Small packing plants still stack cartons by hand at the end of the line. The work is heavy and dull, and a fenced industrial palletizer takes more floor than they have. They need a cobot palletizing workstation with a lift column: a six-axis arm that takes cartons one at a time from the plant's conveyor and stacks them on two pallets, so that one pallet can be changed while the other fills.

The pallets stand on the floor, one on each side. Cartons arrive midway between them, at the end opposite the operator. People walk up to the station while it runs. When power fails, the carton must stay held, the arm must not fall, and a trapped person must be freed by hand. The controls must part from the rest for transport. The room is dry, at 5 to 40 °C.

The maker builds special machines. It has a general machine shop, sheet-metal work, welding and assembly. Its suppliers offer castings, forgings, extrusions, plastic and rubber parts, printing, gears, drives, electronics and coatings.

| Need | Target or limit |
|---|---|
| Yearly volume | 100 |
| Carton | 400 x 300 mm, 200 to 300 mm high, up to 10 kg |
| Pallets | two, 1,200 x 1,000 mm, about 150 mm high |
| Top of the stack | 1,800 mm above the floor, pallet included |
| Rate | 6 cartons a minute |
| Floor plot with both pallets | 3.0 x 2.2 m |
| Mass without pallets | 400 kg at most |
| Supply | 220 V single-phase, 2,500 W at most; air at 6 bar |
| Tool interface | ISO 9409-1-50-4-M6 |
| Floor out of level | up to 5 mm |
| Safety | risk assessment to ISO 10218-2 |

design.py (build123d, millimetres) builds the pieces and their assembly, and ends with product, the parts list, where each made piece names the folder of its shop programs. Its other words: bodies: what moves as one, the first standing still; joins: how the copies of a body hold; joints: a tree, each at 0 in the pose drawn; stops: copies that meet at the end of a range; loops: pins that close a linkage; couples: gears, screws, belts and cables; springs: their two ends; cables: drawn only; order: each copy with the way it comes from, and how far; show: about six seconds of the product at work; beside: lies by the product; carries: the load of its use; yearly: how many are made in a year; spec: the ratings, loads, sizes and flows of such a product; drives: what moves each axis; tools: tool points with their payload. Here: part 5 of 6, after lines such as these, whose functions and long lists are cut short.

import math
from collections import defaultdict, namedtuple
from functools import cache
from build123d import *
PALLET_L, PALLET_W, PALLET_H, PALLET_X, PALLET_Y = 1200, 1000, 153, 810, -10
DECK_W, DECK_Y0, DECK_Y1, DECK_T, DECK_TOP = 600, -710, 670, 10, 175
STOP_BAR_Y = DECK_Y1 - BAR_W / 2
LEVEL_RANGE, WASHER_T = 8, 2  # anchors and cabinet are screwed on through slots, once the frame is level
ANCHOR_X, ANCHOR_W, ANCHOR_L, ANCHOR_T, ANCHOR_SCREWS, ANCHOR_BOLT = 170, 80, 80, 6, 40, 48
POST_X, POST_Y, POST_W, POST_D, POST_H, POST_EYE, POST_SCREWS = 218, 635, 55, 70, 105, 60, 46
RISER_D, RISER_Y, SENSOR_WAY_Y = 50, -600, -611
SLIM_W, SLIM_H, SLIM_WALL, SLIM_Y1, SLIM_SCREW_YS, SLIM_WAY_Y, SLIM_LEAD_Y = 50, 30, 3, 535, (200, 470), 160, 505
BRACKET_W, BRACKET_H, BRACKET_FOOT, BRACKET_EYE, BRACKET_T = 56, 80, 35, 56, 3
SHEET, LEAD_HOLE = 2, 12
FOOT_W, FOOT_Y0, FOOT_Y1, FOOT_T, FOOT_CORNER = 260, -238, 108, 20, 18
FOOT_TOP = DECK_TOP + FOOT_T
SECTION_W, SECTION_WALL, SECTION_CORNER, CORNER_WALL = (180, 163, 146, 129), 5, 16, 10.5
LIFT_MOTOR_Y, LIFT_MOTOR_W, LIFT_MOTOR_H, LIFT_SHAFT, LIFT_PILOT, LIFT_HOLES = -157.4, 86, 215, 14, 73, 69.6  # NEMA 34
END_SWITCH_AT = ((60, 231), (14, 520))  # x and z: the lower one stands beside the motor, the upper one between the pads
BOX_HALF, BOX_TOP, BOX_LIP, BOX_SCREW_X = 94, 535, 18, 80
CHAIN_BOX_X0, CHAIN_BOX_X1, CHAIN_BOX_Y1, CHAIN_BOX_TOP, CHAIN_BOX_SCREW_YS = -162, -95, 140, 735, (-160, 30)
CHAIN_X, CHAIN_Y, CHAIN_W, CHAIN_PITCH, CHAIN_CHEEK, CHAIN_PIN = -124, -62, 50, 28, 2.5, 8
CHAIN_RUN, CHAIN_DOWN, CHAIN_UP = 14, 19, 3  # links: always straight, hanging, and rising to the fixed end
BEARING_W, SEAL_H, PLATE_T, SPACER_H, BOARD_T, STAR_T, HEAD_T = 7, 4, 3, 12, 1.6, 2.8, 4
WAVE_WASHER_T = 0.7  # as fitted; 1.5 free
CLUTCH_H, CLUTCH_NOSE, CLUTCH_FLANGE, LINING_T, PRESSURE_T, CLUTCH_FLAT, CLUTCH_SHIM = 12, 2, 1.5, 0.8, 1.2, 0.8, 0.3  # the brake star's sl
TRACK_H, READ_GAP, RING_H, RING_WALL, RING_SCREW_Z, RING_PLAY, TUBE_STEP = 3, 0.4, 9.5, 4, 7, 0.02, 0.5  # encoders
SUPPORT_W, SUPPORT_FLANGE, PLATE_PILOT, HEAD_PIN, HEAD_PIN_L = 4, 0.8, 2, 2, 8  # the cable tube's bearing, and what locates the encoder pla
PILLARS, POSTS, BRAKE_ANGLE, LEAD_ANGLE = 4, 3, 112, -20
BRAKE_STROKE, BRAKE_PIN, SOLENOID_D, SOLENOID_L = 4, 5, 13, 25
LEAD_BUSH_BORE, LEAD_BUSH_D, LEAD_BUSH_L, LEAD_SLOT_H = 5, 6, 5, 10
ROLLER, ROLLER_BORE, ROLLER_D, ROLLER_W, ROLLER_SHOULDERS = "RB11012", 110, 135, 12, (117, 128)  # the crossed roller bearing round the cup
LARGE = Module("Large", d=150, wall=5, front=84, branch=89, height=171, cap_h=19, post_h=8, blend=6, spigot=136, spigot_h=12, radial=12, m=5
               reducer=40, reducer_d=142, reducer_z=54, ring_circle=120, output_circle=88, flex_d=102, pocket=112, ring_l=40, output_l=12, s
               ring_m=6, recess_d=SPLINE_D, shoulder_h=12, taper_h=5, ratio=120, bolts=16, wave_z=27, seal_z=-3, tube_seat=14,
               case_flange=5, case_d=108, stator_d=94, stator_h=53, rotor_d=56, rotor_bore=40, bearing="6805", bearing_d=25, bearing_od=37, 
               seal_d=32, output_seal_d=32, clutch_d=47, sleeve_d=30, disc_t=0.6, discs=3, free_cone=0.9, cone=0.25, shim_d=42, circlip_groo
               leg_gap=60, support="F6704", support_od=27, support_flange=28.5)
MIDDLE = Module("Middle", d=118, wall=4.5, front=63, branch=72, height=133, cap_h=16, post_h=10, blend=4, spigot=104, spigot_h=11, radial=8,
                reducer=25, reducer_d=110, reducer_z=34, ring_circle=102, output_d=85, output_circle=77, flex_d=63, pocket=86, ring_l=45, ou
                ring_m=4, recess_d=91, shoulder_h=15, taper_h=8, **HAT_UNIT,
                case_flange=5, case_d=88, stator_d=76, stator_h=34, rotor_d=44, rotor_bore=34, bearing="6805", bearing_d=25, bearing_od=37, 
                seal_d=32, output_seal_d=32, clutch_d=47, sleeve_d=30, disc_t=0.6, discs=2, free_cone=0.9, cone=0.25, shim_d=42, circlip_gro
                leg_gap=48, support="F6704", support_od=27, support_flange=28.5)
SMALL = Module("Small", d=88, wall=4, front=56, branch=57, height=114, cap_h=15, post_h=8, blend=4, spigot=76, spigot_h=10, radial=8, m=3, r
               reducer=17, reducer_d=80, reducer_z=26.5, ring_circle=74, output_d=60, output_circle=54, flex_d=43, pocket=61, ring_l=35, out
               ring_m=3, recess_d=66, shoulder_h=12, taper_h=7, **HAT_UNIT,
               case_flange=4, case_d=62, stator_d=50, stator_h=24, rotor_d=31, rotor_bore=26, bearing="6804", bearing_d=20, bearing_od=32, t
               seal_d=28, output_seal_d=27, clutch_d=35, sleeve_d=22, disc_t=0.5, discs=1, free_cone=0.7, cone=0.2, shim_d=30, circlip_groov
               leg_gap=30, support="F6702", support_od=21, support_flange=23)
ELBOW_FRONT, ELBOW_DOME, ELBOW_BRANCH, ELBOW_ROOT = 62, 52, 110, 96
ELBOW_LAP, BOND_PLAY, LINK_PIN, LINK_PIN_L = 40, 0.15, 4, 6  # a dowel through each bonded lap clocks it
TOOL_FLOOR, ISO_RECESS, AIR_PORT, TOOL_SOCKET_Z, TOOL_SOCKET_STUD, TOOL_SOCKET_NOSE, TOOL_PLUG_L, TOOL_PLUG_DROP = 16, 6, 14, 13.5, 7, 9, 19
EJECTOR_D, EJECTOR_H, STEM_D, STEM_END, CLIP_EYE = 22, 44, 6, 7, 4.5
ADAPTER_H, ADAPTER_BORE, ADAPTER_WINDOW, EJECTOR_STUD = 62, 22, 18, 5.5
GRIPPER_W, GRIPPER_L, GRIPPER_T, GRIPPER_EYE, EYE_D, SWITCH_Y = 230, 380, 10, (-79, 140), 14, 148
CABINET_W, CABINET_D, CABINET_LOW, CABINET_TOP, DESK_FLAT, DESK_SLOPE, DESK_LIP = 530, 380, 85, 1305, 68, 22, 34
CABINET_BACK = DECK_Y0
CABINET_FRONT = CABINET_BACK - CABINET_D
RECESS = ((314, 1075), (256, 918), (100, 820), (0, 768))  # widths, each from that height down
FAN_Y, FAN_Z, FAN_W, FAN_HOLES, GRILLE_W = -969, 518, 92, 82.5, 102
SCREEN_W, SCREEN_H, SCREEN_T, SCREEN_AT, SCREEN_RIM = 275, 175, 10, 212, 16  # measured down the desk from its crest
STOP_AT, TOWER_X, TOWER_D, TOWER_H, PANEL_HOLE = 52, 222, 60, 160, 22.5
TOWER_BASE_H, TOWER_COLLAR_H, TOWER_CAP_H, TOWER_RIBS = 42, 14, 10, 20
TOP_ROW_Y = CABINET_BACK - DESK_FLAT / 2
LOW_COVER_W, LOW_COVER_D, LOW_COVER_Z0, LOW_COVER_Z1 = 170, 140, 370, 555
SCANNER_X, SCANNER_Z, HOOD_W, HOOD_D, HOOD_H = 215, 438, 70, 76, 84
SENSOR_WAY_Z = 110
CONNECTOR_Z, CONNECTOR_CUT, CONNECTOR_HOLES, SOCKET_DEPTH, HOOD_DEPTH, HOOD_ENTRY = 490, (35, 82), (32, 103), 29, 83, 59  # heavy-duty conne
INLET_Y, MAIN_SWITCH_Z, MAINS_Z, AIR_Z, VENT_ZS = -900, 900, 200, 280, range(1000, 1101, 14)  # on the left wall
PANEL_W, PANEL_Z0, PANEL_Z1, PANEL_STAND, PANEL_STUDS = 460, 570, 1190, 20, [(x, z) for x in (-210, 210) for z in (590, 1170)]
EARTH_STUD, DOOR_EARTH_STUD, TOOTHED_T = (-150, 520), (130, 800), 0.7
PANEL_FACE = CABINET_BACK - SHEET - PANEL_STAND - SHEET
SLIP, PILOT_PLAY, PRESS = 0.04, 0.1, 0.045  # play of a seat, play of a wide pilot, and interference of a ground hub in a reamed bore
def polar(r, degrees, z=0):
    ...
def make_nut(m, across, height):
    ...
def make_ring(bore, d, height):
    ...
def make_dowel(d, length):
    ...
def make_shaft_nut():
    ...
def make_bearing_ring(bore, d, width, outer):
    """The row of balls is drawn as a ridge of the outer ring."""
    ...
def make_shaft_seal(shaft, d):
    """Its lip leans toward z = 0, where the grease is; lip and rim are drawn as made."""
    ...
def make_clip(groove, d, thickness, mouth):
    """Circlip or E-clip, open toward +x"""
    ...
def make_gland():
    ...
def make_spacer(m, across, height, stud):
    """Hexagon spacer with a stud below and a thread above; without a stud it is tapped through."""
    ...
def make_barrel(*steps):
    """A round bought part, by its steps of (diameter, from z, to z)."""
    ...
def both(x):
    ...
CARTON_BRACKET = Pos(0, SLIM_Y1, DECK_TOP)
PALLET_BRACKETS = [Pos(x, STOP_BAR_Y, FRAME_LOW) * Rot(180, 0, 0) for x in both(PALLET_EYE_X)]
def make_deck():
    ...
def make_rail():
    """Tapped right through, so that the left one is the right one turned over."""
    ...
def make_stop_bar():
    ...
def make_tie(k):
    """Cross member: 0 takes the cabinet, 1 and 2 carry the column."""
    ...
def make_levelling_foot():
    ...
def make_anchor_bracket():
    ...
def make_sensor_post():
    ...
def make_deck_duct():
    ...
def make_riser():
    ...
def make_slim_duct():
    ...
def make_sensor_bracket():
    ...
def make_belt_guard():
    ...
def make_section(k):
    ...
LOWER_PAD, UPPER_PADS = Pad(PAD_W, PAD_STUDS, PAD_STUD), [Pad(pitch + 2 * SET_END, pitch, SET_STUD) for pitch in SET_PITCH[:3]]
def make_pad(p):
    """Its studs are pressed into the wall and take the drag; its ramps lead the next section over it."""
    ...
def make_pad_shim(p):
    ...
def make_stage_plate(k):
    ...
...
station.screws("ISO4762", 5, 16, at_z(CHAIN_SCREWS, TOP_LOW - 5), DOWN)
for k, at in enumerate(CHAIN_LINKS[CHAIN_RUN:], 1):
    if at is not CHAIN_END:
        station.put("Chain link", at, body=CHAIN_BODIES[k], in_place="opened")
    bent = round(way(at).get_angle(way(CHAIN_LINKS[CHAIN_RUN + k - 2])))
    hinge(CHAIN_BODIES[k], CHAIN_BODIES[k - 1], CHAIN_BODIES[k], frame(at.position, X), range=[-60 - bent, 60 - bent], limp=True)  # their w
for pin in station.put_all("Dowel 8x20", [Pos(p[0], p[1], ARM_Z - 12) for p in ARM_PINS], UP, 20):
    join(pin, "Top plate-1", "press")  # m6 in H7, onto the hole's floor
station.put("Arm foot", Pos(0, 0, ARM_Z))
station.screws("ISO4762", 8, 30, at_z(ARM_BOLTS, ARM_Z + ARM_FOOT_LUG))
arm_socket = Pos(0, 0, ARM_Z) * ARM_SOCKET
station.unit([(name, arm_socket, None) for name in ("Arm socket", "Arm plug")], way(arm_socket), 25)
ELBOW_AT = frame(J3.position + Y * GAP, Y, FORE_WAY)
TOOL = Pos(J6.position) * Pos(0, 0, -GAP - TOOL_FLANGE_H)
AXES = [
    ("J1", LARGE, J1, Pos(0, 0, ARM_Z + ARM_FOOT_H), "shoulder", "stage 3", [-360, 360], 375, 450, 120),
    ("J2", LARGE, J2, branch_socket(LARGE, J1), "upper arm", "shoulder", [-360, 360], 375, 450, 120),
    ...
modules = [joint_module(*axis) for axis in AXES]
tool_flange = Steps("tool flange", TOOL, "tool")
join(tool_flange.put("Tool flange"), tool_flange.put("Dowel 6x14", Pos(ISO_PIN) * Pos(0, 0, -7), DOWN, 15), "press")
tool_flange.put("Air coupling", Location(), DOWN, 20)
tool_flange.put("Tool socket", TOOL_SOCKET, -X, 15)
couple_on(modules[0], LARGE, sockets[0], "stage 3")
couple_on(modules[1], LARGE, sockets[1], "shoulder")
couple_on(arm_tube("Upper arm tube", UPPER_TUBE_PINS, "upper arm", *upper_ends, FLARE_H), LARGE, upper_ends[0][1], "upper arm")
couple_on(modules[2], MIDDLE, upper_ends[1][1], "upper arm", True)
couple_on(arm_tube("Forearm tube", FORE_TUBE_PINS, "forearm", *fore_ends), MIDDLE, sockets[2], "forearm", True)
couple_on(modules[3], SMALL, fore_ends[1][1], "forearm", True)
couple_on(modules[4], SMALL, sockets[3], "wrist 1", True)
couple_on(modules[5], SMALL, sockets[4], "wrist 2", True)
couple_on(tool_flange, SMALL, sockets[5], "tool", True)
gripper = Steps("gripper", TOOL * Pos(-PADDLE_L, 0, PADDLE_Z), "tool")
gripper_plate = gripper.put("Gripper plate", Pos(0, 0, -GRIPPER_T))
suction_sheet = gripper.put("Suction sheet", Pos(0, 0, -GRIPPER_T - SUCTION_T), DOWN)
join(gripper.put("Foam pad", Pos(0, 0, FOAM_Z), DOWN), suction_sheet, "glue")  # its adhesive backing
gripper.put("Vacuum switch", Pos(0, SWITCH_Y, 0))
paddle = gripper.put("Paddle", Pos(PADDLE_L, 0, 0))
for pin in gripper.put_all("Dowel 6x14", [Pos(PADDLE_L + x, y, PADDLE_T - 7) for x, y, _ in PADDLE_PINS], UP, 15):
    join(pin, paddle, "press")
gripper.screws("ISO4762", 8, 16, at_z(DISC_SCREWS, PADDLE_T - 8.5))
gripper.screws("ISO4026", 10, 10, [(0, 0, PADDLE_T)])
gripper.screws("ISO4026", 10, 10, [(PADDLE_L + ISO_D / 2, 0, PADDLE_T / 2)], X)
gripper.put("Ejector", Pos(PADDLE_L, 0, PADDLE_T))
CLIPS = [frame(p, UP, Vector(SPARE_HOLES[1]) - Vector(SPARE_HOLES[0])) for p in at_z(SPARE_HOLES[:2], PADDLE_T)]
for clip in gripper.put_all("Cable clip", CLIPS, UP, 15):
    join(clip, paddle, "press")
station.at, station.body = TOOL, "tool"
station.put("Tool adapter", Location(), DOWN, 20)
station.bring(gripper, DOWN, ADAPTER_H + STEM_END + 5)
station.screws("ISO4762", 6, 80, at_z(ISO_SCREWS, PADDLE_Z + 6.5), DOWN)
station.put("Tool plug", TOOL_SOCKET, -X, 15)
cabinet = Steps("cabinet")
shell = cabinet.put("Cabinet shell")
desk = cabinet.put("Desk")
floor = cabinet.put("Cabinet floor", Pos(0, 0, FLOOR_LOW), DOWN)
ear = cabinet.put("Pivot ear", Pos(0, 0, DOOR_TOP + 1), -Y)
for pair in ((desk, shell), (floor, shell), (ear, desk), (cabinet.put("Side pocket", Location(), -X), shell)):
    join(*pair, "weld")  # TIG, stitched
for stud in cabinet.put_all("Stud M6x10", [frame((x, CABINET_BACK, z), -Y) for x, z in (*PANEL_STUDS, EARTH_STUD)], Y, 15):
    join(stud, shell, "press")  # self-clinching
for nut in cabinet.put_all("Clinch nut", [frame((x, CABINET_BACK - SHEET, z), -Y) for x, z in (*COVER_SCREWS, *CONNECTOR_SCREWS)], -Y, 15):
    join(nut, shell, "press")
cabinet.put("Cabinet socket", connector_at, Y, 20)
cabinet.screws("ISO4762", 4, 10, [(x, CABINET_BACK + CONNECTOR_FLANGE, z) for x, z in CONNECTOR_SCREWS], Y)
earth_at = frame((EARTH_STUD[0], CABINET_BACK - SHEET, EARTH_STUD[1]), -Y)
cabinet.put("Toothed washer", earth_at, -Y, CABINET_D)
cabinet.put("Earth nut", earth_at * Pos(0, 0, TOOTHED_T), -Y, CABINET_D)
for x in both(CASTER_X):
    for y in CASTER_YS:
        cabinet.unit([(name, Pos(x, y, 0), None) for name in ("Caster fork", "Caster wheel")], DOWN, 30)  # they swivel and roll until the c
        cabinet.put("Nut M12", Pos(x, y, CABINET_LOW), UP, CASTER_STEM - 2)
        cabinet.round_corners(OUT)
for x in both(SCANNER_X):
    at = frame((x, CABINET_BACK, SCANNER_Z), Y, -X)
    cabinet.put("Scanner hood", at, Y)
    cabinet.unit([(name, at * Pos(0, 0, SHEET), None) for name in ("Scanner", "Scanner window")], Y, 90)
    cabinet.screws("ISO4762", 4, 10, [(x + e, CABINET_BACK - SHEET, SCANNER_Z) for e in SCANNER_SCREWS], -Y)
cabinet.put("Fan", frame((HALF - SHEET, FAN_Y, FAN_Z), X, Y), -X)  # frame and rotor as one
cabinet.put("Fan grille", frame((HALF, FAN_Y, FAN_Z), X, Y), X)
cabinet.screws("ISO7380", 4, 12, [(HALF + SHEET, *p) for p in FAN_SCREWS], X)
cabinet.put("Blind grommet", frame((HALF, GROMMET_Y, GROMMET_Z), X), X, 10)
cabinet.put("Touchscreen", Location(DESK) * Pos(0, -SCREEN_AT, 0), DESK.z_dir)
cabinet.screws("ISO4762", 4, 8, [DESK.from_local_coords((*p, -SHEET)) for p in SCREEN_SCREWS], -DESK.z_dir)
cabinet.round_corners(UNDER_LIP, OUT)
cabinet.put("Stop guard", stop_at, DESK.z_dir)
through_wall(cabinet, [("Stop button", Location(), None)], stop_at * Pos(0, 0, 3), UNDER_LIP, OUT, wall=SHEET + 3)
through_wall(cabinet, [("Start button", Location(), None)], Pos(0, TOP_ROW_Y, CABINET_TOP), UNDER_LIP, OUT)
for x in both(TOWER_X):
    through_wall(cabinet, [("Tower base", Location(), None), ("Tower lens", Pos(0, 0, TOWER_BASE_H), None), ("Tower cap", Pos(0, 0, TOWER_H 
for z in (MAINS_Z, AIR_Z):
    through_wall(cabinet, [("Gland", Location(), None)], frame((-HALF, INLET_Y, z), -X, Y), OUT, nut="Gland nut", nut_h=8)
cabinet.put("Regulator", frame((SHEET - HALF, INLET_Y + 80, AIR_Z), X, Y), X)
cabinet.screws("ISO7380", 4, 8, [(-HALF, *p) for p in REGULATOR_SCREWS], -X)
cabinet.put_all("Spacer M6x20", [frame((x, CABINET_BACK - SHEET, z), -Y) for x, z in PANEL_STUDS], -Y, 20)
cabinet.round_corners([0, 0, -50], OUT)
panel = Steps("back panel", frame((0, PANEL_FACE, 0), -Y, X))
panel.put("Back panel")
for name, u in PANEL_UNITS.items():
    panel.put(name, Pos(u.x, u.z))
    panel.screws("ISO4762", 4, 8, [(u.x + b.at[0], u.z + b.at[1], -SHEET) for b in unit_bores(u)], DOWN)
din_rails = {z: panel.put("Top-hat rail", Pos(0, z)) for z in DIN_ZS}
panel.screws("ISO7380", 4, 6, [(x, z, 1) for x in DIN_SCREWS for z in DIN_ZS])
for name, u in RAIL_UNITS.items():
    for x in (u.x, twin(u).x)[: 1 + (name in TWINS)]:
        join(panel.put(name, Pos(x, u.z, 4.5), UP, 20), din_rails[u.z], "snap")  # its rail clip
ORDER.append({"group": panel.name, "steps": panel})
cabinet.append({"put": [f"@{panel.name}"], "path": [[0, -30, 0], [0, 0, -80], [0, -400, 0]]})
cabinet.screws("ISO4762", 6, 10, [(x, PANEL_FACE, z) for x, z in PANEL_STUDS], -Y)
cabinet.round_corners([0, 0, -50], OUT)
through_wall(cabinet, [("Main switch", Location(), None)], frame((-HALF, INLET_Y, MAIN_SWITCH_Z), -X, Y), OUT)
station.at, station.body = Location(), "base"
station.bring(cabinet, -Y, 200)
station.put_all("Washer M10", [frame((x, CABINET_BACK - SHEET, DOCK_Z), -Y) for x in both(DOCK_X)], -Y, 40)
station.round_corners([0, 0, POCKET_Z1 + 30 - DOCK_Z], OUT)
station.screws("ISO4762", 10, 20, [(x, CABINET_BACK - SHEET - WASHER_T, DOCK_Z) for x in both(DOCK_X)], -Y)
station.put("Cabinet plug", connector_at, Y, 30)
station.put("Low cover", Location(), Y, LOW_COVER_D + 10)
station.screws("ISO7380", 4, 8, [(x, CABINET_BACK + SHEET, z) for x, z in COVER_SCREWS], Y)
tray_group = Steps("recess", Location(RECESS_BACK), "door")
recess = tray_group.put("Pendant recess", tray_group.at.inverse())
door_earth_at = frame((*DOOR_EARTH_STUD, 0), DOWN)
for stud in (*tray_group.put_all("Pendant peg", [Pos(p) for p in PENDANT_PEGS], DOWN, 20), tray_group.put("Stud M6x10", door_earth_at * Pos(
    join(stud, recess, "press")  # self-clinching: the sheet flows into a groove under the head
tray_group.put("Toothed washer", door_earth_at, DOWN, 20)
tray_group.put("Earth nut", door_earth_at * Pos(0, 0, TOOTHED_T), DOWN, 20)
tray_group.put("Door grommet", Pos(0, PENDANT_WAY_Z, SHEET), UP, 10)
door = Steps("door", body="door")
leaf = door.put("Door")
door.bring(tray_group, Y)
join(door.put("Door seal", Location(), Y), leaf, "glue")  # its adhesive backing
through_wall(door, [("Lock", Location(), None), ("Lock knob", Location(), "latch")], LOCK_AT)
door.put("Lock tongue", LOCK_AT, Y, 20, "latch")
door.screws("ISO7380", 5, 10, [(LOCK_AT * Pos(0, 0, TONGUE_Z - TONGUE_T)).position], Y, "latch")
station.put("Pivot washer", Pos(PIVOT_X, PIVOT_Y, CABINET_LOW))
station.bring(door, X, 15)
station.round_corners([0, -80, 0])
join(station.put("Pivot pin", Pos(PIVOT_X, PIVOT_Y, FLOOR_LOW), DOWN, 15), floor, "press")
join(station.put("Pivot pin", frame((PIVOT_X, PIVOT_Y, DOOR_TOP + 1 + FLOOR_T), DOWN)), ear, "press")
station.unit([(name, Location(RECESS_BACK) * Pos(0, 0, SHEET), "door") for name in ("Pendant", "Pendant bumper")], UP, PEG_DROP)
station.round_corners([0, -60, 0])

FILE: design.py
pallets = [station.put("Pallet", Pos(x, PALLET_Y, 0), X * x, 200) for x in both(PALLET_X)]
ORDER += station

# ================================================================ wiring
BLACK, RED, BLUE, BROWN, GREY, EARTH = "black rubber", "#8a1c16 plastic", "#1f4fa8 plastic", "#5a3a1e plastic", "#55585c plastic", "#9db52a plastic"


def on(body, *points, at=Location()):
    return [(body, (at * Pos(Vector(p))).position) for p in points]


def cable(d, finish, *stretches):
    """A cable along these corners, each rounded to a good three diameters."""
    corners = [corner for stretch in stretches for corner in stretch]
    corners = [c for c, before in zip(corners, [None, *corners]) if not before or (c[1] - before[1]).length > 0.1]
    legs = [b[1] - a[1] for a, b in zip(corners, corners[1:])]
    wanted = [0, *(3.3 * d * math.tan(math.radians(a.get_angle(b) / 2)) for a, b in zip(legs, legs[1:])), 0]
    through = [(*corners[0], legs[0])]
    for k, (body, p) in enumerate(corners[1:-1], 1):
        cut = wanted[k] * min(1, *(legs[j].length / (wanted[j] + wanted[j + 1] + 0.01) for j in (k - 1, k)))
        through += [(body, p - legs[k - 1].normalized() * cut, legs[k - 1]), (body, p + legs[k].normalized() * cut, legs[k])]
    through.append((*corners[-1], legs[-1]))
    kept = [t for t, after in zip(through, [*through[1:], None]) if not after or (t[1] - after[1]).length > 0.3]
    CABLES.append({"d": d, "finish": finish, "through": [[body, [round(v, 2) for v in p], [round(v, 3) for v in leg.normalized()]] for body, p, leg in kept]})


# ---------------------------------------------------------------- back panel: wires run in lanes between the rows of units
UNITS = {**PANEL_UNITS, **RAIL_UNITS, "Second contactor": twin(RAIL_UNITS["Contactor"]), "Lift breaker": twin(RAIL_UNITS["DC breaker"])}
LANES, SPINE_X, WIRE_Y = (560, 675, 806, 1034, 1200), 75, PANEL_FACE - 20
TERMINALS = defaultdict(int)


def terminal(name, side):
    """The next free terminal on top of a unit (1) or under it (-1), and the corner in its lane."""
    u, k = UNITS[name], TERMINALS[name, side]
    TERMINALS[name, side] += 1
    count = (u.w - 8) // 8 + 1
    x, y, z = u.x - u.w / 2 + 4 + 8 * (k % count), WIRE_Y - 8 * (k // count), u.z + side * u.h / 2
    lane = min((lane for lane in LANES if (lane - z) * side > 0), key=lambda lane: abs(lane - z))
    return on("base", (x, y, z), (x, y, lane))


def wire(d, finish, start, end):
    """From one terminal or stretch to another, by the upright lane in the middle if their lanes differ."""
    a, b = start[-1][1], end[-1][1]
    x = SPINE_X - 6 + len(CABLES) % 4 * 4
    cable(d, finish, start, on("base", (x, a.Y, a.Z), (x, b.Y, b.Z)) * (abs(a.Z - b.Z) > 1), end[::-1])


def to_lane(lane, *points):
    """From a part on the cabinet's walls to a lane."""
    return on("base", *points, (*tuple(points[-1])[:2], LANES[lane]))


def main_switch_terminal(y, side):
    return to_lane(3 if side > 0 else 0, (-HALF + 42, INLET_Y + y, MAIN_SWITCH_Z + side * 10))


STRIP, CONTROLLER = "Terminal strip", "Robot controller"
wire(9, BLACK, to_lane(0, (-HALF - 45, INLET_Y, MAINS_Z), (-HALF + 70, INLET_Y, MAINS_Z)), terminal(STRIP, -1))
for finish, y in ((BROWN, -4), (BLUE, 4)):
    wire(3.5, finish, terminal(STRIP, -1), main_switch_terminal(y, -1))
    wire(3.5, finish, main_switch_terminal(y, 1), terminal("Breaker", -1))
    wire(3.5, finish, terminal("Breaker", 1), terminal("Drive supply", 1))
    wire(3, finish, terminal("Breaker", 1), terminal("Control supply", 1))
DOOR_LOOP = [*on("door", (HALF - 60, CABINET_FRONT + 60, LANES[0] + 60)), *on("base", (HALF - 60, CABINET_FRONT + 150, LANES[0] - 60), (HALF - 60, WIRE_Y - 80, LANES[0]))]
NUT_TOP = Pos(0, 0, TOOTHED_T + 5.2)
door_earth = (tray_group.at * door_earth_at * NUT_TOP).position
for end in (to_lane(0, (earth_at * NUT_TOP).position + Vector(0, 0, 4)), [*on("door", door_earth, door_earth + Y * 25), *DOOR_LOOP]):
    wire(3.5, EARTH, terminal(STRIP, -1), end)
for name, side in (("Drive supply", -1), ("Control supply", -1)):
    wire(3.5, EARTH, terminal(STRIP, 1), terminal(name, side))
for d, finish, start, end in (
    (4, RED, ("Drive supply", 1), ("Contactor", -1)), (4, RED, ("Contactor", 1), ("Second contactor", 1)), (4, BLACK, ("Drive supply", -1), (STRIP, 1)),
    (4, RED, ("Second contactor", -1), ("Inrush limiter", -1)), (2, BLACK, ("Inrush limiter", -1), (STRIP, 1)),
    *((4, RED, ("Inrush limiter", 1), (name, 1)) for name in ("DC breaker", "Lift breaker")), (3.5, RED, ("DC breaker", -1), (STRIP, 1)),
    *((3.5, finish, (STRIP, 1), ("Brake chopper", 1)) for finish in (RED, BLACK)),
    (3.5, RED, ("Lift breaker", -1), ("Lift drive", -1)), (3.5, BLACK, (STRIP, 1), ("Lift drive", -1)), (3, GREY, (CONTROLLER, -1), ("Lift drive", 1)),
    *((2.5, finish, (name, -1), (STRIP, 1)) for name in ("Control supply", CONTROLLER, "Safety relay", "Network switch") for finish in (RED, BLUE)),
    *((2, finish, ("Safety relay", 1), (name, 1)) for name in ("Contactor", "Second contactor") for finish in (RED, BLUE)),
    *((2, GREY, (start, -1), (end, -1)) for start, end in (("Safety relay", "Contactor"), ("Contactor", "Second contactor"), ("Second contactor", "Safety relay"))),  # the mirror contacts' loop
    *((2, finish, (CONTROLLER, -1), ("Air valve", 1)) for finish in (RED, BLUE)),
    (3.5, GREY, ("Safety relay", -1), (CONTROLLER, 1)), (4, GREY, ("Network switch", -1), (CONTROLLER, 1)), (4, GREY, (CONTROLLER, -1), (STRIP, 1)),
    *((2.5, finish, ("Lift drive", -1), (STRIP, 1)) for finish in (RED, BLUE)),  # 24 V for its logic, the motor's brake and the end switches
):
    wire(d, finish, terminal(*start), terminal(*end))

# ---------------------------------------------------------------- desk, walls and door
for finish, e in ((RED, -3), (BLUE, 3)):
    for channel in both(3):
        wire(2.5, finish, to_lane(4, *(DESK.from_local_coords((e, channel - STOP_AT, z)) for z in (-42, -56))), terminal("Safety relay", 1))
    for x, low in ((-TOWER_X, 16), (0, 45), (TOWER_X, 16)):
        wire(2, finish, to_lane(4, (x + e, TOP_ROW_Y - 5, CABINET_TOP - low)), terminal(CONTROLLER, 1))
    wire(2, finish, on("base", *((HALF - 15 + e, y, FAN_Z + FAN_W / 2 - 4) for y in (FAN_Y + FAN_W / 2, WIRE_Y - 30))), terminal(STRIP, -1))
for name, x in ((STRIP, -20), ("Network switch", 20)):
    wire(4, GREY, to_lane(4, *(DESK.from_local_coords((x, -SCREEN_AT + SCREEN_H / 2 - SCREEN_RIM - 1 + y, -25)) for y in (0, 25))), terminal(name, 1))
for x in both(SCANNER_X):
    wire(4, GREY, to_lane(0, (x, CABINET_BACK + SHEET, SCANNER_Z - 18), (x, WIRE_Y - 10, SCANNER_Z - 18)), terminal(STRIP, -1))
wire(5, BLACK, [*on("door", (0, RECESS[2][1] + 2 - TAB_H, 24), (0, PENDANT_WAY_Z, 24), (0, PENDANT_WAY_Z, -30), at=tray_group.at), *DOOR_LOOP], terminal(CONTROLLER, -1))
regulator_x, regulator_y = 25 - HALF, INLET_Y + 80
cable(6, BLUE, on("base", (-HALF - 45, INLET_Y, AIR_Z), (regulator_x, INLET_Y, AIR_Z), (regulator_x, regulator_y - REGULATOR.w / 2, AIR_Z)))
wire(6, BLUE, to_lane(1, (regulator_x, regulator_y + REGULATOR.w / 2, AIR_Z), (regulator_x, WIRE_Y - 10, AIR_Z)), terminal("Air valve", -1))


# ---------------------------------------------------------------- deck and column: every line ends in the cabinet's plug
DUCT_Z, BOX_Y = FOOT_TOP + 10, FOOT_Y0 + 20
CONTACTS = [(x, y) for y in (-7.8, -2.6, 2.6, 7.8) for x in (-7.8, -2.6, 2.6, 7.8)]


def by_connector(d, finish, stretch, end):
    """A line from the riser's foot up into the plug's gland, and on from the socket's back to its end in the cabinet."""
    x, y = CONTACTS.pop(0)
    gland, foot = Vector(x, CABINET_BACK + SOCKET_DEPTH + HOOD_ENTRY + y, CONNECTOR_Z - CONNECTOR_L / 2 - ENTRY_L), stretch[-1][1]
    cable(d, finish, stretch, on("base", (foot.X, foot.Y, LOW_COVER_Z0), gland - Vector(0, 0, 8), gland))
    wire(d, finish, to_lane(0, *((x, back, CONNECTOR_Z + 3 * y) for back in (CABINET_BACK - INSERT_BACK, WIRE_Y - 10))), end)


def duct_way(x):
    """From the motor box through the duct to the riser."""
    return on("base", (x, BOX_Y, DUCT_Z), (x, RISER_Y + 4, DUCT_Z))


eye, duct_z = DECK_TOP + BRACKET_EYE, DECK_TOP + SLIM_H / 2 - 2
sensor_leads = [
    *([(x, POST_Y - POST_D / 2 + 24, DECK_TOP + POST_EYE), (x, POST_Y + 1, DECK_TOP + POST_EYE), (x, POST_Y + 1, SENSOR_WAY_Z)] for x in both(POST_X)),
    *([(at * BRACKET_SENSOR * Pos(0, 0, -z)).position for z in (24, 44)] + [(at.position.X * 0.9, STOP_BAR_Y + 20, SENSOR_WAY_Z), (at.position.X * 0.8, STOP_BAR_Y - 60, SENSOR_WAY_Z)] for at in PALLET_BRACKETS),
    [(CARTON_BRACKET * BRACKET_SENSOR * Pos(0, 0, -24)).position, (0, SLIM_LEAD_Y, eye), (0, SLIM_LEAD_Y, duct_z), (0, SLIM_WAY_Y, duct_z), (0, SLIM_WAY_Y, SENSOR_WAY_Z)],
]
for lead, (x, y) in zip(sensor_leads, ((-2, 2), (2, 2), (-4, -2), (4, -2), (0, -2))):
    by_connector(3.5, BLACK, on("base", *lead, (x, 0, SENSOR_WAY_Z), (x, SENSOR_WAY_Y + y, SENSOR_WAY_Z), (x, SENSOR_WAY_Y + y, DUCT_Z)), terminal(STRIP, -1))
for d, x, z in ((3.5, -3, 45), (3.5, 0.5, 45), (3.5, 4, 45), (4, 8, 15)):
    z = FOOT_TOP + LIFT_MOTOR_H - z
    by_connector(d, BLACK, [*on("base", (x, LIFT_MOTOR_Y - 38.5, z), (x, BOX_Y, z)), *duct_way(x)], terminal("Lift drive", -1))
for x, (switch_x, z) in zip((18, 13.5), END_SWITCH_AT):
    by_connector(3, BLACK, [*on("base", (switch_x, -SECTION_W[0] / 2 - 23, z), (switch_x, BOX_Y + 15, z), (x + 12, BOX_Y, z)), *duct_way(x)], terminal("Lift drive", -1))

def lift_way(e):
    """From the arm's plug down the chain to the riser; e: the strand's place in the row."""
    y, z, _ = CHAIN_BOX_WAY
    wall, end = CHAIN_BOX_X0 + SHEET + 5, CHAIN_END.position + X * e
    to_chain = on("base", (-BOX_HALF + 35, BOX_Y, z + e), (-BOX_HALF + 15, y, z + e), (wall, y, z + e), (wall, end.Y + e, end.Z - 50), (wall, end.Y + e, end.Z + 28), (end.X, end.Y, end.Z + 28))
    links = [on(body, (e, 0, CHAIN_PITCH / 2), at=at)[0] for body, at in zip(CHAIN_BODIES, CHAIN_LINKS[CHAIN_RUN - 1 :])]
    outlet = (arm_socket * Pos(ARM_PLUG_DROP, 0, ARM_PLUG_L)).position + X * e
    return [*on("stage 3", outlet), *links, *to_chain[::-1], *duct_way(e - 12)]


# ---------------------------------------------------------------- arm: from driver to driver, through the hollow shafts and the branches
def gap_x(s):
    """Midway between the motor and the housing's wall."""
    return (s.case_d + s.inside) / 4


def tube_way(axis, e, height):
    """From before the output flange to above the board."""
    _, s, at, _, link, output, *_ = axis
    return [*on(output, (0, e, -WEB - 14), at=at), *on(link, (0, e, s.board_z + BOARD_T + height), at=at)]


def branch_way(axis, e, height):
    """From above the board's notch to the branch; in the middle housing it climbs over the ring that takes the reducer's screws."""
    _, s, at, _, link, *_ = axis
    low = [(x, e, s.taper_end + 9) for x in (gap_x(s), s.branch)] if s is MIDDLE else [(gap_x(s), e, s.front)]
    return on(link, (gap_x(s), e, s.board_z + BOARD_T + height), *low, at=at)


def plug(axis, socket, e, up=0):
    """Out of a socket on the board."""
    _, s, at, _, link, *_ = axis
    top = s.board_z + BOARD_T
    if socket in RIM_SOCKETS[s]:
        return on(link, *((*rim_socket(s, socket, e), top + z) for z in (4, AIR_H + 2)), at=at)
    x, y, kind = LYING_SOCKETS[s][socket]
    return on(link, *((x + reach, y + e, top + SOCKET_H + up) for reach in (-11 if kind.startswith(("XT60", "MR60")) else -5, 8)), at=at)


def between(k, e):
    """The way from joint k's output or branch to the next joint's."""
    return on("forearm", (0, e, ELBOW_FRONT), (ELBOW_BRANCH, e, ELBOW_FRONT), at=ELBOW_AT) if k == 2 else []


def arm_way(axis, e, height, by_tube):
    return tube_way(axis, e, height) if by_tube else branch_way(axis, e, height)[::-1]


def into(axis, by_tube, strand):
    """A strand's way into a joint, as far as its socket."""
    socket = "tube" if by_tube else "branch"
    socket, height = (f"{socket} bus", AIR_H + 2) if strand.finish == GREY and strand in TRUNK else (socket, SOCKET_H + strand.up)
    return [*arm_way(axis, strand.e + 6 * (not by_tube), height, by_tube), *plug(axis, socket, strand.pin, strand.up)[::-1]]


def from_foot(e):
    return on("stage 3", *((0, e, -z) for z in (ARM_SOCKET_STUD, ARM_SOCKET_R - 30)), at=arm_socket)


# A strand: its size and colour, its place in the row, and its pin's place across and up in the plug
Strand = namedtuple("Strand", "d finish e pin up")
TRUNK = [Strand(3.4, RED, -5.6, -3.6, 0), Strand(3.4, BLACK, -2, 3.6, 0), Strand(3, GREY, 1.4, 0, 0)]  # as far as J3: 2.5 mm2 and the bus pair
TAIL = [*(Strand(1.8, finish, e, pin, up) for finish, up, es in ((RED, -1.5, (-5.4, -3.6)), (BLACK, 1.5, (-1.8, 0))) for e, pin in zip(es, (-3, 0))), Strand(1.8, GREY, 1.8, 3, 0)]  # on to the wrists
ENTERS_BY_TUBE, AIR_E, AIR_H = (True, True, False, False, False, False), 4.4, 9
for strand in TRUNK:
    by_connector(strand.d, strand.finish, lift_way(strand.e), terminal(STRIP, -1))
    cable(strand.d, strand.finish, from_foot(strand.e), into(AXES[0], True, strand))
for k in range(5):
    for strand in TRUNK if k < 2 else TAIL:
        cable(strand.d, strand.finish, into(AXES[k], not ENTERS_BY_TUBE[k], strand)[::-1], between(k, strand.e), into(AXES[k + 1], ENTERS_BY_TUBE[k + 1], strand))
air = []
for k, (axis, by_tube) in enumerate(zip(AXES, ENTERS_BY_TUBE)):
    air += [*arm_way(axis, AIR_E if by_tube else -3, AIR_H, by_tube), *arm_way(axis, -3 if by_tube else AIR_E, AIR_H, not by_tube)[::-1], *between(k, AIR_E)]
by_connector(4, BLACK, lift_way(AIR_E + 0.7), terminal("Air valve", -1))
cable(4, BLACK, from_foot(AIR_E), air[:-1], on("tool", (0, AIR_E, TOOL_FLOOR + 22), (0, 0, TOOL_FLOOR + 4), (0, 0, STEM_END + 2), at=TOOL))
to_socket = [(0, -3, TOOL_FLOOR + 22), (-4, -1, TOOL_FLOOR + 10), (-4, -1, TOOL_FLOOR + 2.5), (LEAD_WELL.at[0] + 6, 0, TOOL_FLOOR + 2.5), (LEAD_WELL.at[0] - 2, 0, TOOL_SOCKET_Z), (TOOL_SOCKET * Pos(0, 0, -TOOL_SOCKET_STUD)).position]
cable(2, BLACK, plug(AXES[5], "tool", 0), tube_way(AXES[5], -3, AIR_H + 2)[1:], on("tool", *to_socket, at=TOOL))
outlet = (TOOL_SOCKET * Pos(TOOL_PLUG_DROP, 0, TOOL_PLUG_L)).position
through_clips = [(at * Pos(x, 0, CLIP_EYE)).position for at, x in zip(CLIPS, (-20, 20))]
cable(3.5, BLACK, on("tool", outlet, (outlet.X, 0, CLIP_EYE - ADAPTER_H), at=TOOL), on("tool", *through_clips, (40, SWITCH_Y - 30, 10), (40, SWITCH_Y, 10), (15, SWITCH_Y, 10), at=gripper.at))
for axis in AXES:
    _, s, at, _, link, *_ = axis
    d, top, rim = 1.6 if s is SMALL else 2.2, s.board_z + BOARD_T, s.plate_d / 2 + 1
    for e, out in ((-d, -0.3 * d), (0, 0.6 * d), (d, -0.3 * d)):  # three in a bunch up the case's slot and through the bush, then side by side
        low, r, notch = s.case_end - 7 - out, s.lead_r + out, (gap_x(s) - 1, e - cable_notch(s)[1] + 5)
        rising = on(link, (s.stator_d / 2 - 5, e / 2, low), (r, e / 2, low), (r, e / 2, s.floor_z + 3), at=at * Rot(0, 0, LEAD_ANGLE))
        pin = e / d * MR60_PITCH if s is LARGE else e
        across = [(cable_notch(s)[0] + d - e, y, top + SOCKET_H) for y in (notch[1], LYING_SOCKETS[s]["motor"][1] + pin) if s is LARGE]
        cable(d, BLACK, rising, on(link, (*notch, s.plate_z - 5), (*notch, top + SOCKET_H), *across, at=at), plug(axis, "motor", pin)[::-1])
    for e in both(0.6):
        side = Vector(polar(s.brake_r, BRAKE_ANGLE, top + AIR_H - 2 * e)) + Vector(polar(SOLENOID_D / 2, BRAKE_ANGLE - 80))
        cable(1, RED, on(link, side, *((*rim_socket(s, "brake", e), z) for z in (side.Z, top + 4)), at=at))
    for socket, z in (("rotor encoder", -PLATE_PILOT - 1), ("output encoder", PLATE_T + HEAD_T / 2)):
        over = RIM_SOCKETS[s][socket]
        cable(1, GREY, on(link, polar(s.head_r + HEAD_L, 180, s.plate_z + z), polar(s.case_d / 2 + 3, 165, s.plate_z + z), polar(rim, over, s.plate_z + z), polar(rim, over, top + 8.5), *((*rim_socket(s, socket), top + up) for up in (8.5, 4)), at=at))


if __name__ == "__main__":
    assembly = Compound(children=[
        *[at * make_stop_bar() for at in PLACES["Stop bar"]],  # Stop bar
        *[at * make_rail() for at in PLACES["Rail"]],  # Rail
        *[at * make_tie(0) for at in PLACES["Cabinet tie"]],  # Cabinet tie
        *[at * make_tie(1) for at in PLACES["Motor tie"]],  # Motor tie
        *[at * make_tie(2) for at in PLACES["Column tie"]],  # Column tie
        *[at * make_nut(16, 24, 14.8) for at in PLACES["Nut M16"]],  # Nut M16
        *[at * make_levelling_foot() for at in PLACES["Levelling foot"]],  # Levelling foot
        *[at * make_anchor_bracket() for at in PLACES["Anchor bracket"]],  # Anchor bracket
        *[at * make_ring(10.5, 20, WASHER_T) for at in PLACES["Washer M10"]],  # Washer M10
        *[at * make_barrel((16, 0, 30), (34, ANCHOR_T, 26)) for at in PLACES["Floor anchor"]],  # Floor anchor
        *[at * make_deck() for at in PLACES["Deck"]],  # Deck
        *[at * make_sensor_post() for at in PLACES["Sensor post"]],  # Sensor post
        *[at * make_barrel((18, -24, 6)) for at in PLACES["Photo sensor"]],  # Photo sensor
        *[at * make_nut(18, 24, 4) for at in PLACES["Sensor nut"]],  # Sensor nut
        *[at * make_slim_duct() for at in PLACES["Slim duct"]],  # Slim duct
        *[at * make_grommet(LEAD_HOLE, SLIM_WALL, 5) for at in PLACES["Duct grommet"]],  # Duct grommet
        *[at * make_sensor_bracket() for at in PLACES["Sensor bracket"]],  # Sensor bracket
        *[at * make_belt_guard() for at in PLACES["Belt guard"]],  # Belt guard
        *[at * make_spindle(0) for at in PLACES["First spindle"]],  # First spindle
        *[at * make_lift_nut(0) for at in PLACES["First lift nut"]],  # First lift nut
        *[at * make_spindle(1) for at in PLACES["Second spindle"]],  # Second spindle
        *[at * make_lift_nut(1) for at in PLACES["Second lift nut"]],  # Second lift nut
        *[at * make_spindle(2) for at in PLACES["Third spindle"]],  # Third spindle
        *[at * make_lift_nut(2) for at in PLACES["Third lift nut"]],  # Third lift nut
        *[at * make_section(3) for at in PLACES["Inner section"]],  # Inner section
        *[at * make_pad_shim(LOWER_PAD) for at in PLACES["Pad shim"]],  # Pad shim
        *[at * make_pad(LOWER_PAD) for at in PLACES["Guide pad"]],  # Guide pad
        *[at * make_pad(UPPER_PADS[0]) for at in PLACES["Outer set pad"]],  # Outer set pad
        *[at * make_pad_shim(UPPER_PADS[0]) for at in PLACES["Outer pad backing"]],  # Outer pad backing
        *[at * make_pad(UPPER_PADS[1]) for at in PLACES["Second set pad"]],  # Second set pad
        *[at * make_pad_shim(UPPER_PADS[1]) for at in PLACES["Second pad backing"]],  # Second pad backing
        *[at * make_pad(UPPER_PADS[2]) for at in PLACES["Third set pad"]],  # Third set pad
        *[at * make_pad_shim(UPPER_PADS[2]) for at in PLACES["Third pad backing"]],  # Third pad backing
        *[at * make_nut_riser(2) for at in PLACES["Third nut riser"]],  # Third nut riser
        *[at * make_stage_plate(2) for at in PLACES["Third stage plate"]],  # Third stage plate
        *[at * make_section(2) for at in PLACES["Third section"]],  # Third section
        *[at * make_nut_riser(1) for at in PLACES["Second nut riser"]],  # Second nut riser
        *[at * make_stage_plate(1) for at in PLACES["Second stage plate"]],  # Second stage plate
        *[at * make_section(1) for at in PLACES["Second section"]],  # Second section
        *[at * make_stage_plate(0) for at in PLACES["First stage plate"]],  # First stage plate
        *[at * make_section(0) for at in PLACES["Outer section"]],  # Outer section
        *[at * make_thrust_housing() for at in PLACES["Thrust housing"]],  # Thrust housing
        *[at * make_bearing_ring(17, 40, 12, True) for at in PLACES["Bearing 6203 outer ring"]],  # Bearing 6203 outer ring
        *[at * make_bearing_ring(17, 40, 12, False) for at in PLACES["Bearing 6203 inner ring"]],  # Bearing 6203 inner ring

        *[at * make_ring(SLEEVE_BORE, SLEEVE_D, SLEEVES["Bearing spacer"]) for at in PLACES["Bearing spacer"]],  # Bearing spacer
        *[at * make_column_foot() for at in PLACES["Column foot"]],  # Column foot
        *[at * make_barrel((8, -7, 23)) for at in PLACES["End switch"]],  # End switch
        *[at * make_barrel((8, -7, 23)) for at in PLACES["Top end switch"]],  # Top end switch
        *[at * make_nut(8, 13, 4) for at in PLACES["Switch nut"]],  # Switch nut
        *[at * make_lift_motor() for at in PLACES["Lift motor"]],  # Lift motor
        *[at * make_lift_motor_shaft() for at in PLACES["Lift motor shaft"]],  # Lift motor shaft
        *[at * make_nut(6, 10, 5.2) for at in PLACES["Nut M6"]],  # Nut M6
        *[at * make_ring(SLEEVE_BORE, SLEEVE_D, SLEEVES["Pulley sleeve"]) for at in PLACES["Pulley sleeve"]],  # Pulley sleeve
        *[at * make_key() for at in PLACES["Key"]],  # Key
        *[at * make_pulley(0) for at in PLACES["Spindle pulley"]],  # Spindle pulley
        *[at * make_pulley(1) for at in PLACES["Motor pulley"]],  # Motor pulley
        *[at * make_shaft_nut() for at in PLACES["Spindle nut"]],  # Spindle nut
        *[at * make_belt() for at in PLACES["Belt"]],  # Belt
        *[at * make_motor_box() for at in PLACES["Motor box"]],  # Motor box
        *[at * make_chain_box() for at in PLACES["Chain box"]],  # Chain box
        *[at * make_chain_box_wall() for at in PLACES["Chain box wall"]],  # Chain box wall
        *[at * make_chain_bracket() for at in PLACES["Chain bracket"]],  # Chain bracket
        *[at * make_chain_end() for at in PLACES["Chain end"]],  # Chain end
        *[at * make_deck_duct() for at in PLACES["Deck duct"]],  # Deck duct
        *[at * make_riser() for at in PLACES["Riser"]],  # Riser
        *[at * make_top_plate() for at in PLACES["Top plate"]],  # Top plate
        *[at * make_chain_run() for at in PLACES["Chain run"]],  # Chain run
        *[at * make_chain_link() for at in PLACES["Chain link"]],  # Chain link
        *[at * make_dowel(8, 20) for at in PLACES["Dowel 8x20"]],  # Dowel 8x20
        *[at * make_arm_foot() for at in PLACES["Arm foot"]],  # Arm foot
        *[at * make_barrel((20, -ARM_SOCKET_STUD, 0), (26, 0, 3), (22, 3, 20)) for at in PLACES["Arm socket"]],  # Arm socket
        *[at * make_arm_plug() for at in PLACES["Arm plug"]],  # Arm plug
        *[at * make_rotor_shaft(LARGE) for at in PLACES["Large rotor shaft"]],  # Large rotor shaft
        *[at * make_rotor(LARGE) for at in PLACES["Large rotor"]],  # Large rotor
        *[at * make_motor_case(LARGE) for at in PLACES["Large motor case"]],  # Large motor case
        *[at * make_ring(LEAD_BUSH_BORE, LEAD_BUSH_D - SLIP, LEAD_BUSH_L) for at in PLACES["Lead bush"]],  # Lead bush
        *[at * make_bearing_ring(25, 37, 7, True) for at in PLACES["Bearing 6805 outer ring"]],  # Bearing 6805 outer ring
        *[at * make_bearing_ring(25, 37, 7, False) for at in PLACES["Bearing 6805 inner ring"]],  # Bearing 6805 inner ring
        *[at * make_stator(LARGE) for at in PLACES["Large stator"]],  # Large stator
        *[at * make_ring(LARGE.bearing_od - 5, LARGE.bearing_od - 0.3, WAVE_WASHER_T) for at in PLACES["Large wave washer"]],  # Large wave washer
        *[at * make_end_shield(LARGE) for at in PLACES["Large end shield"]],  # Large end shield
        *[at * make_bearing_cover(LARGE) for at in PLACES["Large bearing cover"]],  # Large bearing cover
        *[at * make_brake_star(LARGE) for at in PLACES["Large brake star"]],  # Large brake star
        *[at * make_clutch_hub(LARGE) for at in PLACES["Large clutch hub"]],  # Large clutch hub
        *[at * make_clutch_lining(LARGE) for at in PLACES["Large clutch lining"]],  # Large clutch lining
        *[at * make_pressure_plate(LARGE) for at in PLACES["Large pressure plate"]],  # Large pressure plate
        *[at * make_disc_spring(LARGE) for at in PLACES["Large disc spring"]],  # Large disc spring
        *[at * make_ring(LARGE.sleeve_d + 0.1, LARGE.shim_d, CLUTCH_SHIM) for at in PLACES["Large clutch shim"]],  # Large clutch shim
        *[at * make_ring(LARGE.sleeve_d + 0.1, LARGE.shim_d, CLUTCH_SPACER) for at in PLACES["Clutch spacer"]],  # Clutch spacer
        *[at * make_clip(LARGE.circlip_groove, LARGE.sleeve_d + 5, LARGE.circlip_t, 2) for at in PLACES["Large circlip"]],  # Large circlip
        *[at * make_shaft_seal(LARGE.bearing_d, LARGE.seal_d) for at in PLACES["Large shaft seal"]],  # Large shaft seal
        *[at * make_shaft_seal(LARGE.hub, LARGE.output_seal_d) for at in PLACES["Large output seal"]],  # Large output seal
        *[at * make_ring(LARGE.hub, LARGE.encoder_d, TRACK_H) for at in PLACES["Large rotor encoder ring"]],  # Large rotor encoder ring
        *[at * make_circular_spline() for at in PLACES["Large reducer ring"]],  # Large reducer ring
        *[at * make_flexspline() for at in PLACES["Large reducer output"]],  # Large reducer output
        *[at * make_cup_wave_generator() for at in PLACES["Large wave generator"]],  # Large wave generator
        *[at * make_flex_clamp() for at in PLACES["Large clamp ring"]],  # Large clamp ring
        *[at * make_gear_case() for at in PLACES["Large gear case"]],  # Large gear case
        *[at * make_output_hub() for at in PLACES["Large output hub"]],  # Large output hub
        *[at * make_bearing_ring(ROLLER_BORE, ROLLER_D, ROLLER_W, True) for at in PLACES["Bearing RB11012 outer ring"]],  # Bearing RB11012 outer ring
        *[at * make_bearing_ring(ROLLER_BORE, ROLLER_D, ROLLER_W, False) for at in PLACES["Bearing RB11012 inner ring"]],  # Bearing RB11012 inner ring
        *[at * make_ring_nut(True) for at in PLACES["Large outer ring nut"]],  # Large outer ring nut
        *[at * make_ring_nut(False) for at in PLACES["Large inner ring nut"]],  # Large inner ring nut
        *[at * make_housing(LARGE) for at in PLACES["Large housing"]],  # Large housing
        *[at * make_hub_flange() for at in PLACES["Large output flange"]],  # Large output flange
        *[at * make_cable_tube(LARGE) for at in PLACES["Large cable tube"]],  # Large cable tube
        *[at * make_encoder_plate(LARGE) for at in PLACES["Large encoder plate"]],  # Large encoder plate
        *[at * make_support_bearing(LARGE) for at in PLACES["Bearing F6704 outer ring"]],  # Bearing F6704 outer ring
        *[at * make_bearing_ring(LARGE.tube_d, LARGE.support_od, SUPPORT_W, False) for at in PLACES["Bearing F6704 inner ring"]],  # Bearing F6704 inner ring
        *[at * make_read_head(True) for at in PLACES["Rotor read head"]],  # Rotor read head
        *[at * make_read_head(False) for at in PLACES["Output read head"]],  # Output read head
        *[at * make_solenoid() for at in PLACES["Brake solenoid"]],  # Brake solenoid
        *[at * make_brake_pin() for at in PLACES["Brake pin"]],  # Brake pin
        *[at * make_brake_spring() for at in PLACES["Brake spring"]],  # Brake spring
        *[at * make_clip(4, 9, E_CLIP_T, 3.3) for at in PLACES["E-clip"]],  # E-clip
        *[at * make_dowel(HEAD_PIN, HEAD_PIN_L) for at in PLACES["Dowel 2x8"]],  # Dowel 2x8
        *[at * make_dowel(3, 8) for at in PLACES["Dowel 3x8"]],  # Dowel 3x8
        *[at * make_output_ring(LARGE) for at in PLACES["Large output encoder ring"]],  # Large output encoder ring
        *[at * make_spacer(3, 5.5, 12, 6) for at in PLACES["Spacer M3x12"]],  # Spacer M3x12
        *[at * make_heat_block() for at in PLACES["Heat block"]],  # Heat block
        *[at * make_thermal_pad() for at in PLACES["Thermal pad"]],  # Thermal pad
        *[at * make_driver_board(LARGE) for at in PLACES["Large driver board"]],  # Large driver board
        *[at * make_spacer(3, 5.5, 10, 6) for at in PLACES["Spacer M3x10"]],  # Spacer M3x10
        *[at * make_cap(LARGE) for at in PLACES["Large cap"]],  # Large cap
        *[at * make_cap_gasket(LARGE) for at in PLACES["Large cap gasket"]],  # Large cap gasket
        *[at * make_wear_ring(LARGE) for at in PLACES["Large wear ring"]],  # Large wear ring
        *[at * make_rotor_shaft(MIDDLE) for at in PLACES["Middle rotor shaft"]],  # Middle rotor shaft
        *[at * make_rotor(MIDDLE) for at in PLACES["Middle rotor"]],  # Middle rotor
        *[at * make_motor_case(MIDDLE) for at in PLACES["Middle motor case"]],  # Middle motor case
        *[at * make_stator(MIDDLE) for at in PLACES["Middle stator"]],  # Middle stator
        *[at * make_end_shield(MIDDLE) for at in PLACES["Middle end shield"]],  # Middle end shield
        *[at * make_brake_star(MIDDLE) for at in PLACES["Middle brake star"]],  # Middle brake star
        *[at * make_clutch_hub(MIDDLE) for at in PLACES["Middle clutch hub"]],  # Middle clutch hub
        *[at * make_reducer_ring(MIDDLE) for at in PLACES["Middle reducer ring"]],  # Middle reducer ring
        *[at * make_reducer_output(MIDDLE) for at in PLACES["Middle reducer output"]],  # Middle reducer output
        *[at * make_wave_generator(MIDDLE) for at in PLACES["Middle wave generator"]],  # Middle wave generator
        *[at * make_housing(MIDDLE) for at in PLACES["Middle housing"]],  # Middle housing
        *[at * make_output_flange(MIDDLE) for at in PLACES["Middle output flange"]],  # Middle output flange
        *[at * make_cable_tube(MIDDLE) for at in PLACES["Middle cable tube"]],  # Middle cable tube
        *[at * make_encoder_plate(MIDDLE) for at in PLACES["Middle encoder plate"]],  # Middle encoder plate
        *[at * make_driver_board(MIDDLE) for at in PLACES["Middle driver board"]],  # Middle driver board
        *[at * make_cap(MIDDLE) for at in PLACES["Middle cap"]],  # Middle cap
        *[at * make_cap_gasket(MIDDLE) for at in PLACES["Middle cap gasket"]],  # Middle cap gasket
        *[at * make_wear_ring(MIDDLE) for at in PLACES["Middle wear ring"]],  # Middle wear ring
        *[at * make_rotor_shaft(SMALL) for at in PLACES["Small rotor shaft"]],  # Small rotor shaft
        *[at * make_rotor(SMALL) for at in PLACES["Small rotor"]],  # Small rotor
        *[at * make_motor_case(SMALL) for at in PLACES["Small motor case"]],  # Small motor case
        *[at * make_bearing_ring(20, 32, 7, True) for at in PLACES["Bearing 6804 outer ring"]],  # Bearing 6804 outer ring
        *[at * make_bearing_ring(20, 32, 7, False) for at in PLACES["Bearing 6804 inner ring"]],  # Bearing 6804 inner ring
        *[at * make_stator(SMALL) for at in PLACES["Small stator"]],  # Small stator
        *[at * make_ring(SMALL.bearing_od - 5, SMALL.bearing_od - 0.3, WAVE_WASHER_T) for at in PLACES["Small wave washer"]],  # Small wave washer
        *[at * make_end_shield(SMALL) for at in PLACES["Small end shield"]],  # Small end shield
        *[at * make_bearing_cover(SMALL) for at in PLACES["Small bearing cover"]],  # Small bearing cover
        *[at * make_brake_star(SMALL) for at in PLACES["Small brake star"]],  # Small brake star
        *[at * make_clutch_hub(SMALL) for at in PLACES["Small clutch hub"]],  # Small clutch hub
        *[at * make_clutch_lining(SMALL) for at in PLACES["Small clutch lining"]],  # Small clutch lining
        *[at * make_pressure_plate(SMALL) for at in PLACES["Small pressure plate"]],  # Small pressure plate
        *[at * make_disc_spring(SMALL) for at in PLACES["Small disc spring"]],  # Small disc spring
        *[at * make_ring(SMALL.sleeve_d + 0.1, SMALL.shim_d, CLUTCH_SHIM) for at in PLACES["Small clutch shim"]],  # Small clutch shim
        *[at * make_clip(SMALL.circlip_groove, SMALL.sleeve_d + 5, SMALL.circlip_t, 2) for at in PLACES["Small circlip"]],  # Small circlip
        *[at * make_shaft_seal(SMALL.bearing_d, SMALL.seal_d) for at in PLACES["Small shaft seal"]],  # Small shaft seal
        *[at * make_shaft_seal(SMALL.hub, SMALL.output_seal_d) for at in PLACES["Small output seal"]],  # Small output seal
        *[at * make_ring(SMALL.hub, SMALL.encoder_d, TRACK_H) for at in PLACES["Small rotor encoder ring"]],  # Small rotor encoder ring
        *[at * make_reducer_ring(SMALL) for at in PLACES["Small reducer ring"]],  # Small reducer ring
        *[at * make_reducer_output(SMALL) for at in PLACES["Small reducer output"]],  # Small reducer output
        *[at * make_wave_generator(SMALL) for at in PLACES["Small wave generator"]],  # Small wave generator
        *[at * make_housing(SMALL) for at in PLACES["Small housing"]],  # Small housing
        *[at * make_output_flange(SMALL) for at in PLACES["Small output flange"]],  # Small output flange
        *[at * make_cable_tube(SMALL) for at in PLACES["Small cable tube"]],  # Small cable tube
        *[at * make_encoder_plate(SMALL) for at in PLACES["Small encoder plate"]],  # Small encoder plate
        *[at * make_support_bearing(SMALL) for at in PLACES["Bearing F6702 outer ring"]],  # Bearing F6702 outer ring
        *[at * make_bearing_ring(SMALL.tube_d, SMALL.support_od, SUPPORT_W, False) for at in PLACES["Bearing F6702 inner ring"]],  # Bearing F6702 inner ring
        *[at * make_output_ring(SMALL) for at in PLACES["Small output encoder ring"]],  # Small output encoder ring
        *[at * make_driver_board(SMALL) for at in PLACES["Small driver board"]],  # Small driver board
        *[at * make_spacer(3, 5.5, 8, 6) for at in PLACES["Spacer M3x8"]],  # Spacer M3x8

        *[at * make_cap(SMALL) for at in PLACES["Small cap"]],  # Small cap
        *[at * make_cap_gasket(SMALL) for at in PLACES["Small cap gasket"]],  # Small cap gasket
        *[at * make_wear_ring(SMALL) for at in PLACES["Small wear ring"]],  # Small wear ring
        *[at * make_elbow() for at in PLACES["Elbow"]],  # Elbow
        *[at * make_tool_flange() for at in PLACES["Tool flange"]],  # Tool flange
        *[at * make_air_coupling() for at in PLACES["Air coupling"]],  # Air coupling
        *[at * make_barrel((8, -TOOL_SOCKET_STUD, TOOL_SOCKET_NOSE), (11, 0, 2)) for at in PLACES["Tool socket"]],  # Tool socket
        *[at * make_tool_plug() for at in PLACES["Tool plug"]],  # Tool plug
        *[at * make_dowel(6, 14) for at in PLACES["Dowel 6x14"]],  # Dowel 6x14
        *[at * make_dowel(LINK_PIN, LINK_PIN_L) for at in PLACES["Dowel 4x6"]],  # Dowel 4x6
        *[at * make_flat_ring(LARGE) for at in PLACES["Large flat ring"]],  # Large flat ring
        *[at * make_end_ring("Shoulder") for at in PLACES["Shoulder end ring"]],  # Shoulder end ring
        *[at * make_upper_arm_tube() for at in PLACES["Upper arm tube"]],  # Upper arm tube
        *[at * make_end_ring("Elbow") for at in PLACES["Elbow end ring"]],  # Elbow end ring
        *[at * make_flat_ring(MIDDLE) for at in PLACES["Middle flat ring"]],  # Middle flat ring
        *[at * make_end_ring("Forearm") for at in PLACES["Forearm end ring"]],  # Forearm end ring
        *[at * make_forearm_tube() for at in PLACES["Forearm tube"]],  # Forearm tube
        *[at * make_flat_ring(SMALL) for at in PLACES["Small flat ring"]],  # Small flat ring
        *[at * make_gripper_plate() for at in PLACES["Gripper plate"]],  # Gripper plate
        *[at * make_suction_sheet() for at in PLACES["Suction sheet"]],  # Suction sheet
        *[at * make_foam_pad() for at in PLACES["Foam pad"]],  # Foam pad
        *[at * make_vacuum_switch() for at in PLACES["Vacuum switch"]],  # Vacuum switch
        *[at * make_paddle() for at in PLACES["Paddle"]],  # Paddle
        *[at * make_ejector() for at in PLACES["Ejector"]],  # Ejector
        *[at * make_cable_clip() for at in PLACES["Cable clip"]],  # Cable clip
        *[at * make_tool_adapter() for at in PLACES["Tool adapter"]],  # Tool adapter
        *[at * make_cabinet_shell() for at in PLACES["Cabinet shell"]],  # Cabinet shell
        *[at * make_desk() for at in PLACES["Desk"]],  # Desk
        *[at * make_cabinet_floor() for at in PLACES["Cabinet floor"]],  # Cabinet floor
        *[at * make_pivot_ear() for at in PLACES["Pivot ear"]],  # Pivot ear
        *[at * make_side_pocket() for at in PLACES["Side pocket"]],  # Side pocket
        *[at * make_low_cover() for at in PLACES["Low cover"]],  # Low cover
        *[at * make_clinch_nut() for at in PLACES["Clinch nut"]],  # Clinch nut
        *[at * make_cabinet_socket() for at in PLACES["Cabinet socket"]],  # Cabinet socket
        *[at * make_cabinet_plug() for at in PLACES["Cabinet plug"]],  # Cabinet plug
        *[at * make_barrel((6, 0, 10)) for at in PLACES["Stud M6x10"]],  # Stud M6x10
        *[at * make_ring(6.4, 11, TOOTHED_T) for at in PLACES["Toothed washer"]],  # Toothed washer
        *[at * make_nut(6, 10, 5.2) for at in PLACES["Earth nut"]],  # Earth nut
        *[at * make_caster_fork() for at in PLACES["Caster fork"]],  # Caster fork
        *[at * make_caster_wheel() for at in PLACES["Caster wheel"]],  # Caster wheel
        *[at * make_nut(12, 18, 10.8) for at in PLACES["Nut M12"]],  # Nut M12
        *[at * make_scanner_hood() for at in PLACES["Scanner hood"]],  # Scanner hood
        *[at * make_scanner() for at in PLACES["Scanner"]],  # Scanner
        *[at * make_scanner_window() for at in PLACES["Scanner window"]],  # Scanner window
        *[at * make_fan() for at in PLACES["Fan"]],  # Fan
        *[at * make_fan_grille() for at in PLACES["Fan grille"]],  # Fan grille
        *[at * make_grommet(20, SHEET, 0) for at in PLACES["Blind grommet"]],  # Blind grommet
        *[at * make_touchscreen() for at in PLACES["Touchscreen"]],  # Touchscreen
        *[at * make_stop_guard() for at in PLACES["Stop guard"]],  # Stop guard
        *[at * make_button(40, 42, 30) for at in PLACES["Stop button"]],  # Stop button
        *[at * make_nut(22, 27, 5) for at in PLACES["Panel nut"]],  # Panel nut
        *[at * make_button(50, 36, 52) for at in PLACES["Start button"]],  # Start button
        *[at * make_barrel((22, -16, 0), (TOWER_D - 4, 0, TOWER_BASE_H), (TOWER_D, TOWER_BASE_H - TOWER_COLLAR_H, TOWER_BASE_H)) for at in PLACES["Tower base"]],  # Tower base
        *[at * make_tower_lens() for at in PLACES["Tower lens"]],  # Tower lens
        *[at * make_barrel((TOWER_D, 0, TOWER_CAP_H)) for at in PLACES["Tower cap"]],  # Tower cap
        *[at * make_gland() for at in PLACES["Gland"]],  # Gland
        *[at * make_nut(16, 24, 8) for at in PLACES["Gland nut"]],  # Gland nut
        *[at * make_unit(REGULATOR) for at in PLACES["Regulator"]],  # Regulator
        *[at * make_spacer(6, 10, PANEL_STAND, 0) for at in PLACES["Spacer M6x20"]],  # Spacer M6x20
        *[at * make_back_panel() for at in PLACES["Back panel"]],  # Back panel
        *[at * make_unit(PANEL_UNITS["Robot controller"]) for at in PLACES["Robot controller"]],  # Robot controller
        *[at * make_unit(PANEL_UNITS["Drive supply"]) for at in PLACES["Drive supply"]],  # Drive supply
        *[at * make_unit(PANEL_UNITS["Lift drive"]) for at in PLACES["Lift drive"]],  # Lift drive
        *[at * make_unit(PANEL_UNITS["Air valve"]) for at in PLACES["Air valve"]],  # Air valve
        *[at * make_din_rail() for at in PLACES["Top-hat rail"]],  # Top-hat rail
        *[at * make_unit(RAIL_UNITS["Breaker"], True) for at in PLACES["Breaker"]],  # Breaker
        *[at * make_unit(RAIL_UNITS["Control supply"], True) for at in PLACES["Control supply"]],  # Control supply
